We sell spring-return pneumatic actuators with the solenoid valve flanged on, and customers complain that their pipes bang when the valve opens or shuts too fast. I'd like a throttle plate that goes between solenoid valve and actuator. Opening time and closing time must be set separately, from outside, with everything mounted, using the 0.6 x 3.5 mm screwdriver that every fitter carries. Reckon on 3,000 a year.

It has to fit the G 1/4 NAMUR pattern of VDI/VDE 3845 on both sides: ports 24 mm apart, two M5 screws on a 24 x 32 mm diagonal centred on the ports, and an M5 coding pin standing 2 mm out of the actuator, midway between the ports and 16 mm above their line. The actuator's face is flat. The valve is 22 mm thick under the screw heads, brings its own 16 x 2 O-rings and has a hole for the coding pin; it must still fit only one way round. Looking at the plate's actuator side, the left port drives the piston and the right one lets the spring chamber breathe. Keep it within 95 mm long, 45 mm high and 25 mm thick, adjusters included, and under 200 g with its screws.

The air is filtered, oiled or dry, at 0.5 to 10 bar, and it's -20 to +70 °C out there. On a 0.3 litre actuator at 6 bar I want each stroke adjustable from about 1 s to 5 s. Wide open, aim for 600 l/min at 6 bar with 1 bar lost, so that larger actuators aren't held up. Settings must stay put on shaking pipework, and nothing may fly out if someone turns an adjuster too far under pressure.

---

**One line, two directions**

A spring-return actuator has only one working line. Air goes in through it to open and comes back through it to close. To set the strokes separately I need two throttles in that line, each with a check valve that lets the other direction bypass it. The second port only has to breathe.

I could put the two throttles in parallel branches. Each stroke would then pass one throttle only, which is good for flow, but the branches have to be joined at both ends, and that takes another lengthwise passage. There is no height for it: once one 5 mm gallery and the throttle line are in, 3.25 mm is free below the upper screw hole and about 2 mm above the lower one, and the breather crosses the space between the two. So I put the throttles in series, nose to nose on one axis, with a single 7 mm drilling between them. Their adjusters then come out at the two ends of the plate, where a screwdriver reaches them with the valve mounted. The price is that every stroke passes both cartridges.

For the check valve, a 7 mm ball would need an 8.6 mm bore to leave the area of a 5 mm hole around it (√(7² + 5²)), plus a spring and a bypass beside each needle. A rubber lip ring round the nose of the throttle needs only a 10 mm bore on the same axis. Air from behind folds the lip inward; air from the nose spreads it against the bore. Behind the ring the sleeve is 8.6 mm across, so π/4 × (10² − 8.6²) = 20.5 mm² stays free, slightly more than the 19.6 mm² of a 5 mm hole.

On opening, air enters at the valve's left port, runs through a slanted 5.5 mm hole to the space round the left sleeve, folds the left lip, crosses to the right sleeve and has to pass its needle. From the space round that sleeve, a riser and a gallery, both 5 mm, take it back to the left actuator port. On closing it returns the same way, and the left needle meters.

**Finding room in the block**

The screw holes lie 16 mm above and below the port line, so a height of 40 mm leaves 1.25 mm of metal outside them; those walls carry no pressure. The breather goes straight through, 5 mm across, inside the right face ring. I drop the cartridge axis 6.5 mm below the ports, so that 1.5 mm of wall remains between the breather and the 7 mm link. The gallery needs the same wall above the breather, which puts it 7.5 mm above the ports. The outlet can't follow it that high without breaking the O-ring's sealing line, so it sits at 5.2 mm, just inside that line, and the two holes cross 2.3 mm off centre. That costs some flow.

The thickness adds up from the middle: 6.75 mm for the ring space, 1.45 mm of wall and 1.8 mm for the face-ring recess make 10 mm, so the block is 20 mm thick. At 10 bar the 4.5 mm wide ring space bends that wall with about 1 × 4.5² / (2 × 1.45²) = 5 MPa, which is little for aluminium.

The block is 64 mm long and each sleeve stands 9 mm out, 82 mm in all. A solid brass block this size would weigh about 435 g, so it is aluminium 6061-T6. It is milled from sawn flat bar and anodised, with the fits masked. At 3,000 a year I see no case for a casting die, and nearly every working surface would be machined anyway. Milling asks for straight holes of stock drill sizes. The riser and gallery open outside, and 5.5 mm steel balls pressed into 5.4 mm seats close them. The crossing holes are drilled first and the seal bores last.

**Setting 5 seconds without fiddling**

A 5 mm seat suits the passages. To fill 0.3 litre to 6 bar takes 1.8 litres of free air. At about 0.2 l/s per mm² and bar absolute, 0.43 mm² passes 0.6 l/s at first, so the stroke takes at least 3 s; with the flow falling off as the chamber fills, I estimate 5 s. A plain 10° taper would reach that gap after 0.1 mm, a fifth of a turn. I therefore start with a 2° taper, 1.5 mm long, and let the 10° taper follow. With a 0.5 mm pitch the gap is 0.43 mm² at one turn, 0.97 at three and about 3.5 at five. After eight turns, 4 mm, the tip stands clear and the whole seat bore is open.

The needle has only 0.01 mm of play a side in the seat. Seat, thread and seal bore must therefore run true, so they are cut in one chucking in a turned brass sleeve and not deep in the block. The sleeve also gives the lip ring its hub. The spindle is turned brass too.

Shut-off is on a blunt cone behind the tapers, so nobody can jam the needle in its seat. Even at 2 N·m, more than this small blade and slot can pass, the M7 thread pushes with about 2 / (0.2 × 0.007) = 1.4 kN, or 205 MPa on the 6.8 mm² of seat face, below brass's yield of about 310 MPa. Outward, the spindle's head meets a circlip. Pressure pushes the spindle outward with only 64 N (9 mm bore, 10 bar), and the thread carries that.

A lock nut would hold the setting, but it needs a second tool. The thread's lead angle is only 1.4°, so it locks itself, and the squeezed O-ring in the spindle's head adds friction.

**Sealing and bought parts**

Two 15.3 x 2.4 O-rings in 1.8 mm deep recesses seal the actuator face. The screws pull the faces metal to metal, so the depth alone sets the 25% squeeze. The rings are 0.4 mm larger than their recesses and stay in while the plate is handled. NBR suits the oil and the temperatures. At 10 bar a ring parts the faces with 305 N (19.7 mm across); two M5 screws at 4 N·m hold with about 4 kN each. They are 50 mm long: 22 through the valve, 20 through the plate, 8 into the actuator.

The screw diagonal looks the same after half a turn, and the plate covers the actuator's coding pin. So the plate has a shallow hole for that pin and an M5 set screw of its own, 2 mm proud on the valve face. A hole 2 mm deep would leave only about 0.15 mm beyond the edge of a 2 mm high pin, and a prouder one could hold the faces apart. It is therefore 3 mm deep, which still leaves 1.6 mm of metal to the set screw's hole. Circlips, balls, O-rings and lip rings are bought too.

**Assembly**

Balls and coding pin go into the washed block. Each spindle gets its O-ring, is screwed into its sleeve and is shut in by the circlip. Sleeve O-ring and lip ring follow over a fitting cone. A collet then screws the cartridge home to 3 N·m with locking compound. Leak and flow tests come next, then the face rings; the fixing screws are packed loose.

**Check against the brief**

- Interface, breather and one-way fit of the valve: met; the hole for the actuator's coding pin leaves about 1.15 mm beyond the edge of a 2 mm high pin.
- Size: met, 82 x 40 x 20 mm, or 22 mm thick over the coding pin. Mass: met, about 163 g with screws.
- Separate setting with the 0.6 x 3.5 mm blade: met; the slots are 0.8 mm wide, and the circlip's lugs leave a 4.4 mm circle for the blade.
- Nothing flies out: to be tested. The circlips keep the spindles in their threads, which carry the 64 N of pressure; their grooves see an estimated 310 MPa, about brass's yield, if someone forces the outer stop with 2 N·m. That turn also tries to unscrew the sleeve, which only its 3 N·m and the locking compound resist. It is more than this blade and slot can pass, but before release the grooves and the sleeve's hold have to be proved against it.
- 10 bar: walls (5 MPa against a yield of about 275 MPa) and screws (8 kN against 305 N) have ample margin; tightness is to be tested on every plate.
- 0.5 bar: to be tested. I estimate that the lips open at 0.1 bar.
- Temperature, and oiled or dry air: NBR is suitable; lip action in the cold is to be tested.
- 1 to 5 s: to be tested; estimated 0.6 s at five turns and 5 s at one.
- Vibration: to be tested.
- 600 l/min: missed. A single 5 mm restriction passes roughly 900 l/min at that drop, but there are four or more in series. I estimate 440, and 380 with the other needle shut. That is the price of series throttles and 5 mm passages in a thin plate. Before release the whole working line, seats and lip gaps included, must grow as from 5 to 6.6 mm, so that a shut second needle doesn't spoil it: 380 × 6.6² / 5² = 662 l/min, still to be measured. Whether that fits the 5 mm of height, 3 mm of thickness and 37 g still free has to be worked out; the model still has the narrower line.
- 3,000 a year: not shown. Milling and turning suit the number, but machining times and cost have still to be worked out.

Three more points remain. The lip ring's section has to be agreed with a seal maker. The walls round the inlet and breather are only about 1.4 to 1.5 mm, so how far the drills may wander has to be worked out and put on the drawing. And the sleeves have no flats, so renewing a lip ring takes a collet and fresh locking compound.

design.py (build123d, millimetres) builds the pieces and their assembly, and ends with product, the parts list, where each made piece names the folder of its shop programs. Its other words: bodies: what moves as one, the first standing still; joins: how the copies of a body hold; joints: a tree, each at 0 in the pose drawn; holds_by: the pair that keeps a setting, or hand, or load; flexible: thin and springy; stops: copies that meet at the end of a range; order: each copy with the way it comes from, and how far; show: about six seconds of the product at work; beside: lies by the product; part_of: the larger machine; yearly: how many are made in a year; spec: the ratings, loads, sizes and flows of such a product.

FILE: design.py
"""NAMUR throttle plate, single-acting: two one-way throttles nose to nose in the working line."""
from math import atan, degrees, radians, sqrt, tan

from build123d import *


# Body: origin in the middle of its underside, actuator face toward -y
LENGTH, THICK, HEIGHT = 64, 20, 40
CORNER_R, EDGE = 0.8, 0.4
DRILL_POINT, LEAD_ANGLE = 118, 30

# NAMUR interface G 1/4, VDI/VDE 3845
PORT_X, PORT_Z, BOLT_RISE = 12, HEIGHT / 2, 16
BOLT_HOLE_D, CODING_DEPTH = 5.5, 3
PORTS = [(-PORT_X, PORT_Z), (PORT_X, PORT_Z)]
BOLTS = [(-PORT_X, PORT_Z - BOLT_RISE), (PORT_X, PORT_Z + BOLT_RISE)]
CODING = (0, PORT_Z + BOLT_RISE)
RECESS_D, RECESS_DEPTH, DIMPLE_D = 19.7, 1.8, 2.6

# Coding pin of the valve face, ISO 4026 M5 x 10, VDI/VDE 3845
PIN_D, PIN_PITCH, PIN_L, PIN_PROUD = 5, 0.8, 10, 2
PIN_KEY, PIN_KEY_DEPTH = 2.5, 3
PIN_TAPPED, PIN_DRILLED = 10.5, 12.5

# Air passages
AIR_D = 5
OUTLET, BREATHER = (-PORT_X, 25.2), (10.2, 21)
AXIS_Z, GALLERY_Z = 13.5, 27.5
OUTLET_DEPTH, GALLERY_DEPTH = 12, 46
PORT_D, PORT_DEPTH = 13.5, 2  # the two ports of the valve face
INLET_D, INLET_DEPTH = 5.5, 10.5  # slanted from the working port into the left ring space
INLET_OFFSET, INLET_RISE = 4.8, 18  # from the port's middle, and degrees upward to clear the lip bore
RISER_X, RISER_DEPTH, LINK_D = 21.6, 29, 7
BALL_D, BALL_SEAT_D, BALL_SEAT_DEPTH = 5.5, 5.4, 4  # plugs
LEAD = 0.1  # lead-ins of the ball seats, the sleeve's barrel and the spindle's head

# Cartridge pockets: diameters, and depths from the end faces
POCKET_D, POCKET_MOUTH_D = 12, 12.8
POCKET_DEPTH = 3.5  # the sleeve's shoulder is tightened onto this floor
MOUNT_D, PITCH = 11, 0.5  # M11 x 0.5, DIN 13-3
MOUNT_CORE_D = MOUNT_D - PITCH
UNDERCUT_D, UNDERCUT_FROM, UNDERCUT_TO = 13.5, 8.5, 13  # ring space and run-out for the tap
UNDERCUT_W, UNDERCUT_RISE = UNDERCUT_TO - UNDERCUT_FROM, 0.75  # widest on top, where the air joins it
LIP_BORE_D, LIP_MOUTH_D, LIP_BORE_TO = 10, 10.45, 18.7  # encloses the lip ring, with room ahead of it

# O-rings, bore x cord: the face rings are squeezed 25%, the others 18%
FACE_RING = (15.3, 2.4)  # 0.4 larger than its recess, whose wall holds it
SLEEVE_RING, SPINDLE_RING, GLAND_W = (10, 1), (7, 1), 1.3

# Sleeve: heights from its nose
SLEEVE_L, SLEEVE_PROUD, SLEEVE_CHAMFER = 27, 9, 0.5
SLEEVE_D = POCKET_D - 0.04
MOUTH_D, MOUTH_CHAMFER = 9, 0.3
SHOULDER_Z = SLEEVE_L - SLEEVE_PROUD - POCKET_DEPTH
COLLAR_D, COLLAR_L, NOSE_D = 7.6, 3.1, 7  # keeps the lip ring on and carries the folded lip
HUB_D, HUB_L = 6.2, 1.6  # the lip ring's groove
NECK_D = 8.6  # backs the lip ring and leaves 20.5 mm2 for the free flow
MOUNT_Z = SLEEVE_L - SLEEVE_PROUD - UNDERCUT_FROM
MOUNT_RELIEF_D, RELIEF_W = 10.2, 1.1
SLEEVE_GLAND_D, SLEEVE_GLAND_Z = 10.4, SHOULDER_Z + 1
SEAT_D, SEAT_Z = 5, 5.5
CROSS_D, CROSS_Z, CROSS_HOLES = 3, 7.5, 4
THREAD_D = 7  # M7 x 0.5, DIN 13-3
CORE_D = THREAD_D - PITCH
TAPPED_Z, FLOOR_Z = 7, 17.2  # the tap goes 4.6 pitches past the thread of the shut spindle

# Stop ring: circlip DIN 472 9 x 0.8 as it sits in its standard groove
STOP_Z, STOP_T, STOP_GROOVE_D, STOP_GROOVE_W = 25, 0.8, 9.4, 0.9
STOP_GROOVE_Z = STOP_Z + STOP_T - STOP_GROOVE_W
STOP_BORE, STOP_ECCENTRIC = 7.4, 0.3
LUG_D, LUG_AT, LUG_ANGLE, EYE_D = 2.4, 3.4, 40, 1

# Lip ring: a seal maker's thin-lipped cup for one-way throttles; heights from its front face
LIP_D, LIP_FRONT_D, LIP_L = LIP_BORE_D + 0.4, 10.1, 2.8  # opens at 0.1 bar
LIP_INNER_D, LIP_KNEE_Z, LIP_ROOT_D = 9.7, 0.4, 7.5
HEEL_D, HEEL_CHAMFER = 8.4, 0.25  # the chamfer keeps the heel out of the gap at 10 bar
HUB_BORE = HUB_D - 0.2  # stretched onto the sleeve

# Spindle: heights from the edge of the seat, when shut
STROKE, SET_OPEN = 4, 1.25  # 8 turns; set 2.5 turns open
NEEDLE_D, STEM_D = SEAT_D - 0.02, 5.8  # the cone between them shuts on the seat's face
FINE_ANGLE, FINE_L = 2, 1.5  # degrees a side; meters 0.2 to 1 mm2 over the first 3 turns
COARSE_ANGLE, COARSE_L = 10, 1.2  # 3.5 mm2 at 5 turns, the seat's whole bore at 8
FINE_D = NEEDLE_D - 2 * FINE_L * tan(radians(FINE_ANGLE))
TIP_D, TIP_Z = FINE_D - 2 * COARSE_L * tan(radians(COARSE_ANGLE)), -FINE_L - COARSE_L
THREAD_Z, RELIEF_D = 3.8, 6.2
STEM_TOP_Z = THREAD_Z - (THREAD_D - STEM_D) / 2
HEAD_D, HEAD_Z, HEAD_CHAMFER = MOUTH_D - 0.1, 12, 0.1
TOP_Z = STOP_Z - SEAT_Z - STROKE
SPINDLE_GLAND_D, SPINDLE_GLAND_Z = 7.4, HEAD_Z + 0.6
SLOT_W, SLOT_DEPTH = 0.8, 1  # for a screwdriver blade 0.6 x 3.5, ISO 2380

# Fixing screws ISO 4762 M5 x 50: through a 22 mm valve and the plate they enter the actuator by 8
SCREW_D, SCREW_L, SCREW_POINT = 5, 50, 0.6  # threaded for 22 from the point; drawn plain
SCREW_HEAD_D, SCREW_HEAD_H, SCREW_HEAD_R = 8.5, 5, 0.5
KEY, KEY_DEPTH = 4, 2.75
SCREW_PLACES = [(-37.8, -42.5, -37.5, 10), (-31.4, -35.6, -36.5, 20)]


def point_length(d):
    """Length of a drill's point up to the diameter d."""
    return d / 2 / tan(radians(DRILL_POINT / 2))


def lead_length(rise):
    """Length of a lead-in cone that rises so much a side."""
    return rise / tan(radians(LEAD_ANGLE))


POCKET_FROM = lead_length((POCKET_MOUTH_D - POCKET_D) / 2)
LIP_BORE_FROM = UNDERCUT_TO + lead_length((LIP_MOUTH_D - LIP_BORE_D) / 2)
COLLAR_LEAD = lead_length((COLLAR_D - NOSE_D) / 2)
MOUNT_FULL_Z = MOUNT_Z + (MOUNT_D - MOUNT_RELIEF_D) / 2
STOP_RAMP_Z = STOP_GROOVE_Z - lead_length((STOP_GROOVE_D - MOUTH_D) / 2)
NEEDLE_Z, STEM_Z = point_length(NEEDLE_D - SEAT_D), point_length(STEM_D - SEAT_D)


def turned(*profile):
    """Solid of revolution about z, from (diameter, z) corners."""
    with BuildPart() as solid:
        with BuildSketch(Plane.XZ):
            Polygon(*[(d / 2, z) for d, z in profile], align=None)
        revolve(axis=Axis.Z)
    return solid.part


def drilling(d, depth):
    """A blind hole along -z that ends in the drill's point."""
    return turned((0, 0), (d, 0), (d, -depth), (0, -depth - point_length(d)))


def groove(inner_d, outer_d, z, width):
    """The ring that a grooving tool takes away, from z upward."""
    return turned((inner_d, z), (outer_d, z), (outer_d, z + width), (inner_d, z + width))


def inlet_plane():
    """Mouth of the inlet, which starts square to the cone at the bottom of the working port."""
    port = Plane((-PORT_X, THICK / 2, PORT_Z), x_dir=(-1, 0, 0), z_dir=(0, 1, 0))
    flank = Pos(INLET_OFFSET, 0, -PORT_DEPTH - point_length(PORT_D - 2 * INLET_OFFSET))
    return Plane(port.location * Rot(Z=INLET_RISE) * flank * Rot(Y=DRILL_POINT / 2 - 90))


def make_body():
    actuator_face = Plane.XZ.offset(THICK / 2)
    valve_ports = [Plane((x, THICK / 2, z), z_dir=(0, 1, 0)) for x, z in PORTS]
    pin_hole = Plane((CODING[0], THICK / 2, CODING[1]), z_dir=(0, 1, 0))
    ends = [Plane((side * LENGTH / 2, 0, AXIS_Z), x_dir=(0, 0, 1), z_dir=(side, 0, 0)) for side in (1, -1)]
    gallery = Plane((LENGTH / 2, 0, GALLERY_Z), z_dir=(1, 0, 0))
    riser = Plane((RISER_X, 0, 0), z_dir=(0, 0, -1))
    pocket = turned(
        (0, 0), (POCKET_MOUTH_D, 0), (POCKET_D, -POCKET_FROM), (POCKET_D, -POCKET_DEPTH),
        (MOUNT_D, -POCKET_DEPTH), (MOUNT_D, -UNDERCUT_TO), (LIP_MOUTH_D, -UNDERCUT_TO),
        (LIP_BORE_D, -LIP_BORE_FROM), (LIP_BORE_D, -LIP_BORE_TO), (0, -LIP_BORE_TO - point_length(LIP_BORE_D)))
    ball_seat = turned((0, 0), (BALL_SEAT_D + 2 * LEAD, 0), (BALL_SEAT_D, -lead_length(LEAD)),
                       (BALL_SEAT_D, -BALL_SEAT_DEPTH), (0, -BALL_SEAT_DEPTH))
    with BuildPart() as body:
        with BuildSketch(actuator_face):
            RectangleRounded(LENGTH, HEIGHT, CORNER_R, align=(Align.CENTER, Align.MIN))
        extrude(amount=-THICK)
        chamfer(body.faces().filter_by(Axis.Y).edges(), EDGE)

        # Actuator face: O-ring recesses with centre dimples, screw holes, coding hole, air holes
        with Locations(actuator_face):
            with Locations(*PORTS):
                Hole(RECESS_D / 2, RECESS_DEPTH)
                add(drilling(DIMPLE_D, RECESS_DEPTH), mode=Mode.SUBTRACT)
            with Locations(*BOLTS):
                Hole(BOLT_HOLE_D / 2)
            with Locations(CODING):
                add(drilling(BOLT_HOLE_D, CODING_DEPTH), mode=Mode.SUBTRACT)
            with Locations(BREATHER):
                Hole(AIR_D / 2)
            with Locations(OUTLET):
                add(drilling(AIR_D, OUTLET_DEPTH), mode=Mode.SUBTRACT)

        # Valve face: the coding pin's thread, two ports, and the inlet to the left ring space
        with Locations(pin_hole):
            add(drilling(PIN_D - PIN_PITCH, PIN_DRILLED), mode=Mode.SUBTRACT)
            Hole(PIN_D / 2, PIN_TAPPED)
        with Locations(*valve_ports):
            add(drilling(PORT_D, PORT_DEPTH), mode=Mode.SUBTRACT)
        with Locations(inlet_plane()):
            add(drilling(INLET_D, INLET_DEPTH), mode=Mode.SUBTRACT)
            Cylinder(INLET_D / 2, INLET_DEPTH, mode=Mode.SUBTRACT)

        # Cartridge pockets and the passage that links them
        with Locations(*ends):
            add(pocket, mode=Mode.SUBTRACT)
            with Locations((UNDERCUT_RISE, 0)):
                add(groove(LINK_D, UNDERCUT_D, -UNDERCUT_TO, UNDERCUT_W), mode=Mode.SUBTRACT)
        with Locations(ends[0]):
            Hole(LINK_D / 2)

        # Riser and gallery lead from the right ring space to the outlet
        with Locations(riser):
            add(drilling(AIR_D, RISER_DEPTH), mode=Mode.SUBTRACT)
        with Locations(gallery):
            add(drilling(AIR_D, GALLERY_DEPTH), mode=Mode.SUBTRACT)
        with Locations(riser, gallery):
            add(ball_seat, mode=Mode.SUBTRACT)
    return body.part


def make_sleeve():
    with BuildPart() as sleeve:
        # Outside: collar, neck, mounting thread and the barrel that centres it in the body
        add(turned(
            (0, 0), (NOSE_D, 0), (COLLAR_D, COLLAR_LEAD), (COLLAR_D, COLLAR_L), (NECK_D, COLLAR_L), (NECK_D, MOUNT_Z),
            (MOUNT_RELIEF_D, MOUNT_Z), (MOUNT_D, MOUNT_FULL_Z), (MOUNT_D, SHOULDER_Z),
            (SLEEVE_D - 2 * LEAD, SHOULDER_Z), (SLEEVE_D, SHOULDER_Z + lead_length(LEAD)),
            (SLEEVE_D, SLEEVE_L), (0, SLEEVE_L)))
        chamfer(sleeve.edges().sort_by(Axis.Z)[-1], SLEEVE_CHAMFER)
        # Inside: seat, needle chamber, thread and seal bore
        chamber_z = SEAT_Z + point_length(CORE_D - SEAT_D)
        add(turned(
            (0, 0), (SEAT_D, 0), (SEAT_D, SEAT_Z), (CORE_D, chamber_z), (CORE_D, TAPPED_Z),
            (THREAD_D, TAPPED_Z), (THREAD_D, FLOOR_Z),
            (MOUTH_D, FLOOR_Z), (MOUTH_D, SLEEVE_L - lead_length(MOUTH_CHAMFER)),
            (MOUTH_D + 2 * MOUTH_CHAMFER, SLEEVE_L), (0, SLEEVE_L)), mode=Mode.SUBTRACT)
        # Thread relief, and grooves for the lip ring, the O-ring and the stop ring
        add(groove(MOUNT_RELIEF_D, SLEEVE_D, SHOULDER_Z - RELIEF_W, RELIEF_W), mode=Mode.SUBTRACT)
        add(groove(HUB_D, SLEEVE_D, COLLAR_L, HUB_L), mode=Mode.SUBTRACT)
        add(groove(SLEEVE_GLAND_D, SLEEVE_D, SLEEVE_GLAND_Z, GLAND_W), mode=Mode.SUBTRACT)
        add(groove(MOUTH_D, STOP_GROOVE_D, STOP_GROOVE_Z, STOP_GROOVE_W), mode=Mode.SUBTRACT)
        # A ramp lets the spindle's O-ring pass that groove uncut
        add(turned((MOUTH_D, STOP_RAMP_Z), (STOP_GROOVE_D, STOP_GROOVE_Z), (MOUTH_D, STOP_GROOVE_Z)),
            mode=Mode.SUBTRACT)
        # Cross holes from the needle chamber to the ring space
        with PolarLocations(NECK_D / 2, CROSS_HOLES), Locations((0, 0, CROSS_Z)):
            Cylinder(CROSS_D / 2, NECK_D / 2, rotation=(0, 90, 0), mode=Mode.SUBTRACT)
    return sleeve.part


def make_spindle():
    relief_z = HEAD_Z - RELIEF_W
    with BuildPart() as spindle:
        # Metering tapers, shut-off cone, stem, thread with its relief, and head
        add(turned(
            (0, TIP_Z), (TIP_D, TIP_Z), (FINE_D, -FINE_L), (NEEDLE_D, NEEDLE_Z), (STEM_D, STEM_Z), (STEM_D, STEM_TOP_Z),
            (THREAD_D, THREAD_Z), (THREAD_D, relief_z), (RELIEF_D, relief_z), (RELIEF_D, HEAD_Z),
            (HEAD_D - 2 * LEAD, HEAD_Z), (HEAD_D, HEAD_Z + lead_length(LEAD)), (HEAD_D, TOP_Z), (0, TOP_Z)))
        chamfer(spindle.edges().sort_by(Axis.Z)[-1], HEAD_CHAMFER)
        add(groove(SPINDLE_GLAND_D, MOUTH_D, SPINDLE_GLAND_Z, GLAND_W), mode=Mode.SUBTRACT)
        with BuildSketch(Plane.XY.offset(TOP_Z)):
            Rectangle(MOUTH_D, SLOT_W)
        extrude(amount=-SLOT_DEPTH, mode=Mode.SUBTRACT)
    return spindle.part


def make_lip_ring():
    """Check valve: air from behind folds the lip in, air from the nose spreads it against the bore."""
    back_z, edge_z = LIP_L + HUB_L, lead_length((LIP_D - LIP_FRONT_D) / 2)
    with BuildPart() as ring:
        add(turned((0, 0), (LIP_FRONT_D, 0), (LIP_D, edge_z), (HEEL_D, LIP_L), (HEEL_D, back_z), (0, back_z)))
        chamfer(ring.edges().sort_by(Axis.Z)[-1], HEEL_CHAMFER)
        add(turned((0, 0), (LIP_INNER_D, 0), (LIP_INNER_D, LIP_KNEE_Z), (LIP_ROOT_D, LIP_L), (0, LIP_L)),
            mode=Mode.SUBTRACT)
        Hole(HUB_BORE / 2)
    return ring.part


def make_o_ring(bore, cord):
    with BuildPart() as ring:
        Torus((bore + cord) / 2, cord / 2)
    return ring.part


def make_stop_ring():
    with BuildPart() as ring:
        with BuildSketch():
            Circle(STOP_GROOVE_D / 2)
            with Locations((STOP_ECCENTRIC, 0)):
                Circle(STOP_BORE / 2, mode=Mode.SUBTRACT)
            gap = MOUTH_D * tan(radians(LUG_ANGLE))
            Polygon((0, 0), (MOUTH_D, -gap), (MOUTH_D, gap), align=None, mode=Mode.SUBTRACT)
            with PolarLocations(LUG_AT, 2, -LUG_ANGLE, 2 * LUG_ANGLE, endpoint=True):
                Circle(LUG_D / 2)
                Circle(EYE_D / 2, mode=Mode.SUBTRACT)
        extrude(amount=STOP_T)
    return ring.part


def make_ball_plug():
    with BuildPart() as ball:
        Sphere(BALL_D / 2)
    return ball.part


def make_coding_pin():
    with BuildPart() as pin:
        with BuildSketch():
            Circle(PIN_D / 2)
        extrude(amount=-PIN_L)
        chamfer(pin.edges().filter_by(GeomType.CIRCLE), SCREW_POINT)
        with BuildSketch():
            RegularPolygon(PIN_KEY / 2, 6, major_radius=False)
        extrude(amount=-PIN_KEY_DEPTH, mode=Mode.SUBTRACT)
    return pin.part


def make_fixing_screw():
    with BuildPart() as screw:
        with BuildSketch():
            Circle(SCREW_HEAD_D / 2)
        extrude(amount=SCREW_HEAD_H)
        fillet(screw.edges().sort_by(Axis.Z)[-1], SCREW_HEAD_R)
        with BuildSketch():
            Circle(SCREW_D / 2)
        extrude(amount=-SCREW_L)
        chamfer(screw.edges().sort_by(Axis.Z)[0], SCREW_POINT)
        with BuildSketch(Plane.XY.offset(SCREW_HEAD_H)):
            RegularPolygon(KEY / 2, 6, major_radius=False)
        extrude(amount=-KEY_DEPTH, mode=Mode.SUBTRACT)
    return screw.part


def lying(x, y, heading, roll):
    tilt = atan((SCREW_HEAD_D - SCREW_D) / 2 / (SCREW_L - SCREW_POINT))
    return Pos(x, y, SCREW_HEAD_D / 2) * Rot(Z=heading) * Rot(Y=90 - degrees(tilt)) * Rot(Z=roll)


NOSE_X = LENGTH / 2 + SLEEVE_PROUD - SLEEVE_L
BALL_DEPTH = BALL_SEAT_DEPTH - sqrt(BALL_D**2 - AIR_D**2) / 2  # pressed down onto the step
SIDES = [(1, 1, "fill"), (2, -1, "vent")]  # copy number, end of the body, the stroke that it meters

if __name__ == "__main__":
    body, sleeve, spindle, lip_ring = make_body(), make_sleeve(), make_spindle(), make_lip_ring()
    stop_ring, ball, pin, screw = make_stop_ring(), make_ball_plug(), make_coding_pin(), make_fixing_screw()
    face_ring, sleeve_ring, spindle_ring = (make_o_ring(*size) for size in (FACE_RING, SLEEVE_RING, SPINDLE_RING))
    noses = [Location((side * NOSE_X, 0, AXIS_Z), (0, side * 90, 0)) for _, side, _ in SIDES]
    needles = [nose * Location((0, 0, SEAT_Z + SET_OPEN), (0, 0, 90)) for nose in noses]
    face_ring_y = -THICK / 2 + RECESS_DEPTH - FACE_RING[1] / 2
    assembly = Compound(children=[
        Location((0, 0, 0)) * body,  # Body-1
        Location((LENGTH / 2 - BALL_DEPTH, 0, GALLERY_Z)) * ball,  # Ball plug-1
        Location((RISER_X, 0, BALL_DEPTH)) * ball,  # Ball plug-2
        Location((CODING[0], THICK / 2 + PIN_PROUD, CODING[1]), (-90, 0, 0)) * pin,  # Coding pin-1
        *[nose * sleeve for nose in noses],  # Sleeve
        *[nose * Pos(Z=COLLAR_L - LIP_L) * lip_ring for nose in noses],  # Lip ring
        *[nose * Pos(Z=SLEEVE_GLAND_Z + GLAND_W / 2) * sleeve_ring for nose in noses],  # Sleeve O-ring
        *[nose * Location((0, 0, STOP_Z), (0, 0, -90)) * stop_ring for nose in noses],  # Stop ring
        *[needle * spindle for needle in needles],  # Spindle
        *[needle * Pos(Z=SPINDLE_GLAND_Z + GLAND_W / 2) * spindle_ring for needle in needles],  # Spindle O-ring
        *[Location((x, face_ring_y, z), (90, 0, 0)) * face_ring for x, z in PORTS],  # Face O-ring
        *[lying(*place) * screw for place in SCREW_PLACES],  # Fixing screw
    ])

SHUT, OPEN = -360 * SET_OPEN / PITCH, 360 * (STROKE - SET_OPEN) / PITCH
RATED_BAR = 10
AT_VALVE, AT_ACTUATOR = [-PORT_X, THICK / 2 - 1, PORT_Z], [OUTLET[0], -THICK / 2 + 3, OUTLET[1]]


def cartridge_steps(n, side):
    """A cartridge is built aside; a collet on its plain end then screws it into the body with 3 N m."""
    outside, nose = [side, 0, 0], [-side, 0, 0]
    return [
        {"group": f"cartridge {n}", "steps": [
            {"put": [f"Sleeve-{n}"]},
            {"group": f"needle {n}", "steps": [
                {"put": [f"Spindle-{n}"]},
                {"put": [f"Spindle O-ring-{n}"], "from": nose, "travel": 20}]},
            {"put": [f"@needle {n}"], "from": outside, "travel": 30},  # screwed in
            {"put": [f"Stop ring-{n}"], "from": outside, "travel": 5},  # closed by circlip pliers
            # The rubber rings are stretched on over a fitting cone
            {"put": [f"Sleeve O-ring-{n}"], "from": nose, "travel": 20},
            {"put": [f"Lip ring-{n}"], "from": nose, "travel": 6}]},
        {"put": [f"@cartridge {n}"], "from": outside, "travel": 25}]


product = {
    "name": "NAMUR throttle plate",
    "yearly": 3000,
    "part_of": "pneumatic actuator with a NAMUR solenoid valve",
    "pieces": {
        "Body": {"folder": "body", "material": "aluminium 6061-T6", "finish": "anodised aluminium", "threads": [
            {"male": False, "d": PIN_D, "pitch": PIN_PITCH,
             "from": [CODING[0], THICK / 2, CODING[1]], "to": [CODING[0], THICK / 2 - PIN_TAPPED, CODING[1]]},
            *[{"male": False, "d": MOUNT_D, "pitch": PITCH, "from": [side * (NOSE_X + SHOULDER_Z), 0, AXIS_Z],
               "to": [side * (NOSE_X + MOUNT_Z), 0, AXIS_Z]} for _, side, _ in SIDES]]},
        "Sleeve": {"folder": "sleeve", "material": "brass C360", "finish": "brass", "threads": [
            {"male": True, "d": MOUNT_D, "pitch": PITCH, "from": [0, 0, MOUNT_Z], "to": [0, 0, SHOULDER_Z - RELIEF_W]},
            {"male": False, "d": THREAD_D, "pitch": PITCH, "from": [0, 0, FLOOR_Z], "to": [0, 0, TAPPED_Z]}]},
        "Spindle": {"folder": "spindle", "material": "brass C360", "finish": "brass", "threads": [
            {"male": True, "d": THREAD_D, "pitch": PITCH, "from": [0, 0, THREAD_Z], "to": [0, 0, HEAD_Z - RELIEF_W]}]},
        "Lip ring": {"bought": f"one-way lip seal {HUB_BORE:g} x {LIP_BORE_D} x {LIP_L + HUB_L:g}, NBR 60 Shore A",
                     "material": "rubber NBR", "finish": "black rubber"},
        "Face O-ring": {"bought": "ORING %gx%g" % FACE_RING, "material": "rubber NBR", "finish": "black rubber"},
        "Sleeve O-ring": {"bought": "ORING %gx%g" % SLEEVE_RING, "material": "rubber NBR", "finish": "black rubber"},
        "Spindle O-ring": {"bought": "ORING %gx%g" % SPINDLE_RING, "material": "rubber NBR", "finish": "black rubber"},
        "Stop ring": {"bought": f"circlip DIN 472 {MOUTH_D}x{STOP_T}", "flexible": True,
                      "material": "stainless spring steel 301", "finish": "stainless steel"},
        "Coding pin": {"bought": f"ISO4026 M{PIN_D}x{PIN_L}",
                       "material": "stainless steel 304", "finish": "stainless steel"},
        "Ball plug": {"bought": f"BALL {BALL_D}", "material": "stainless steel 420", "finish": "stainless steel"},
        "Fixing screw": {"bought": f"ISO4762 M{SCREW_D}x{SCREW_L}",
                         "material": "stainless steel 304", "finish": "stainless steel"}},
    "bodies": {"plate": ["Body-1"],
               **{f"{name} needle": [f"Spindle-{n}", f"Spindle O-ring-{n}"] for n, _, name in SIDES}},
    "joins": [
        # Medium-strength locking compound in these threads
        *[[copy, "Body-1", "glue"] for copy in ("Sleeve-1", "Sleeve-2", "Coding pin-1")],
        *[join for n, _, _ in SIDES for join in (
            [f"Ball plug-{n}", "Body-1", "press"],
            [f"Face O-ring-{n}", "Body-1", "press"],  # pushed in by finger, held by its own spring
            [f"Stop ring-{n}", f"Sleeve-{n}", "snap"])]],
    "joints": [{"name": name, "type": "screw", "on": "plate", "moves": f"{name} needle", "pitch": PITCH,
                "at": [side * (NOSE_X + FLOOR_Z), 0, AXIS_Z], "axis": [side, 0, 0], "range": [SHUT, OPEN],
                "holds_by": [f"Spindle O-ring-{n}", f"Sleeve-{n}"]} for n, side, name in SIDES],
    "stops": [{"joint": name, "at": at, "between": [f"Spindle-{n}", f"{stop}-{n}"]}
              for n, _, name in SIDES for at, stop in ((SHUT, "Sleeve"), (OPEN, "Stop ring"))],
    "beside": ["Fixing screw-1", "Fixing screw-2"],
    "order": [
        {"put": ["Body-1"]},
        {"put": ["Ball plug-1"], "from": [1, 0, 0], "travel": 10},
        {"put": ["Ball plug-2"], "from": [0, 0, -1], "travel": 10},
        {"put": ["Coding pin-1"], "from": [0, 1, 0], "travel": 10},
        *[step for n, side, _ in SIDES for step in cartridge_steps(n, side)],
        {"put": ["Face O-ring-1", "Face O-ring-2"], "from": [0, -1, 0], "travel": 10},
        {"put": ["Fixing screw-1", "Fixing screw-2"], "from": [0, 0, 1], "travel": 15}],
    "show": [
        {"move": {"fill": SHUT, "vent": SHUT}, "seconds": 1.5},
        {"move": {"fill": OPEN}, "seconds": 2},
        {"move": {"vent": OPEN}, "seconds": 2},
        {"move": {"fill": 0, "vent": 0}, "seconds": 1.5}],
    "spec": {
        "mates": [["Body-1", "NAMUR valve", [0, -THICK / 2, PORT_Z], [0, -1, 0]],
                  ["Body-1", "NAMUR pad", [0, THICK / 2, PORT_Z], [0, 1, 0]]],
        "grams": 163,
        "loads": [{"in": "Body-1", "bar": RATED_BAR}],
        # Each needle shuts its own direction only; against it, air folds that cartridge's lip and passes freely
        "flows": [
            *[{"of": "air", "bar": RATED_BAR, "bore": AIR_D, "in": source, "out": sink,
               "open": {"fill": OPEN, "vent": OPEN}, "shut": {"fill": OPEN, "vent": OPEN, name: SHUT}}
              for name, source, sink in (("fill", AT_VALVE, AT_ACTUATOR), ("vent", AT_ACTUATOR, AT_VALVE))],
            {"of": "air", "bar": RATED_BAR, "bore": AIR_D,
             "in": [BREATHER[0], THICK / 2 - 1, BREATHER[1]], "out": [BREATHER[0], -THICK / 2 + 3, BREATHER[1]]}]},
}
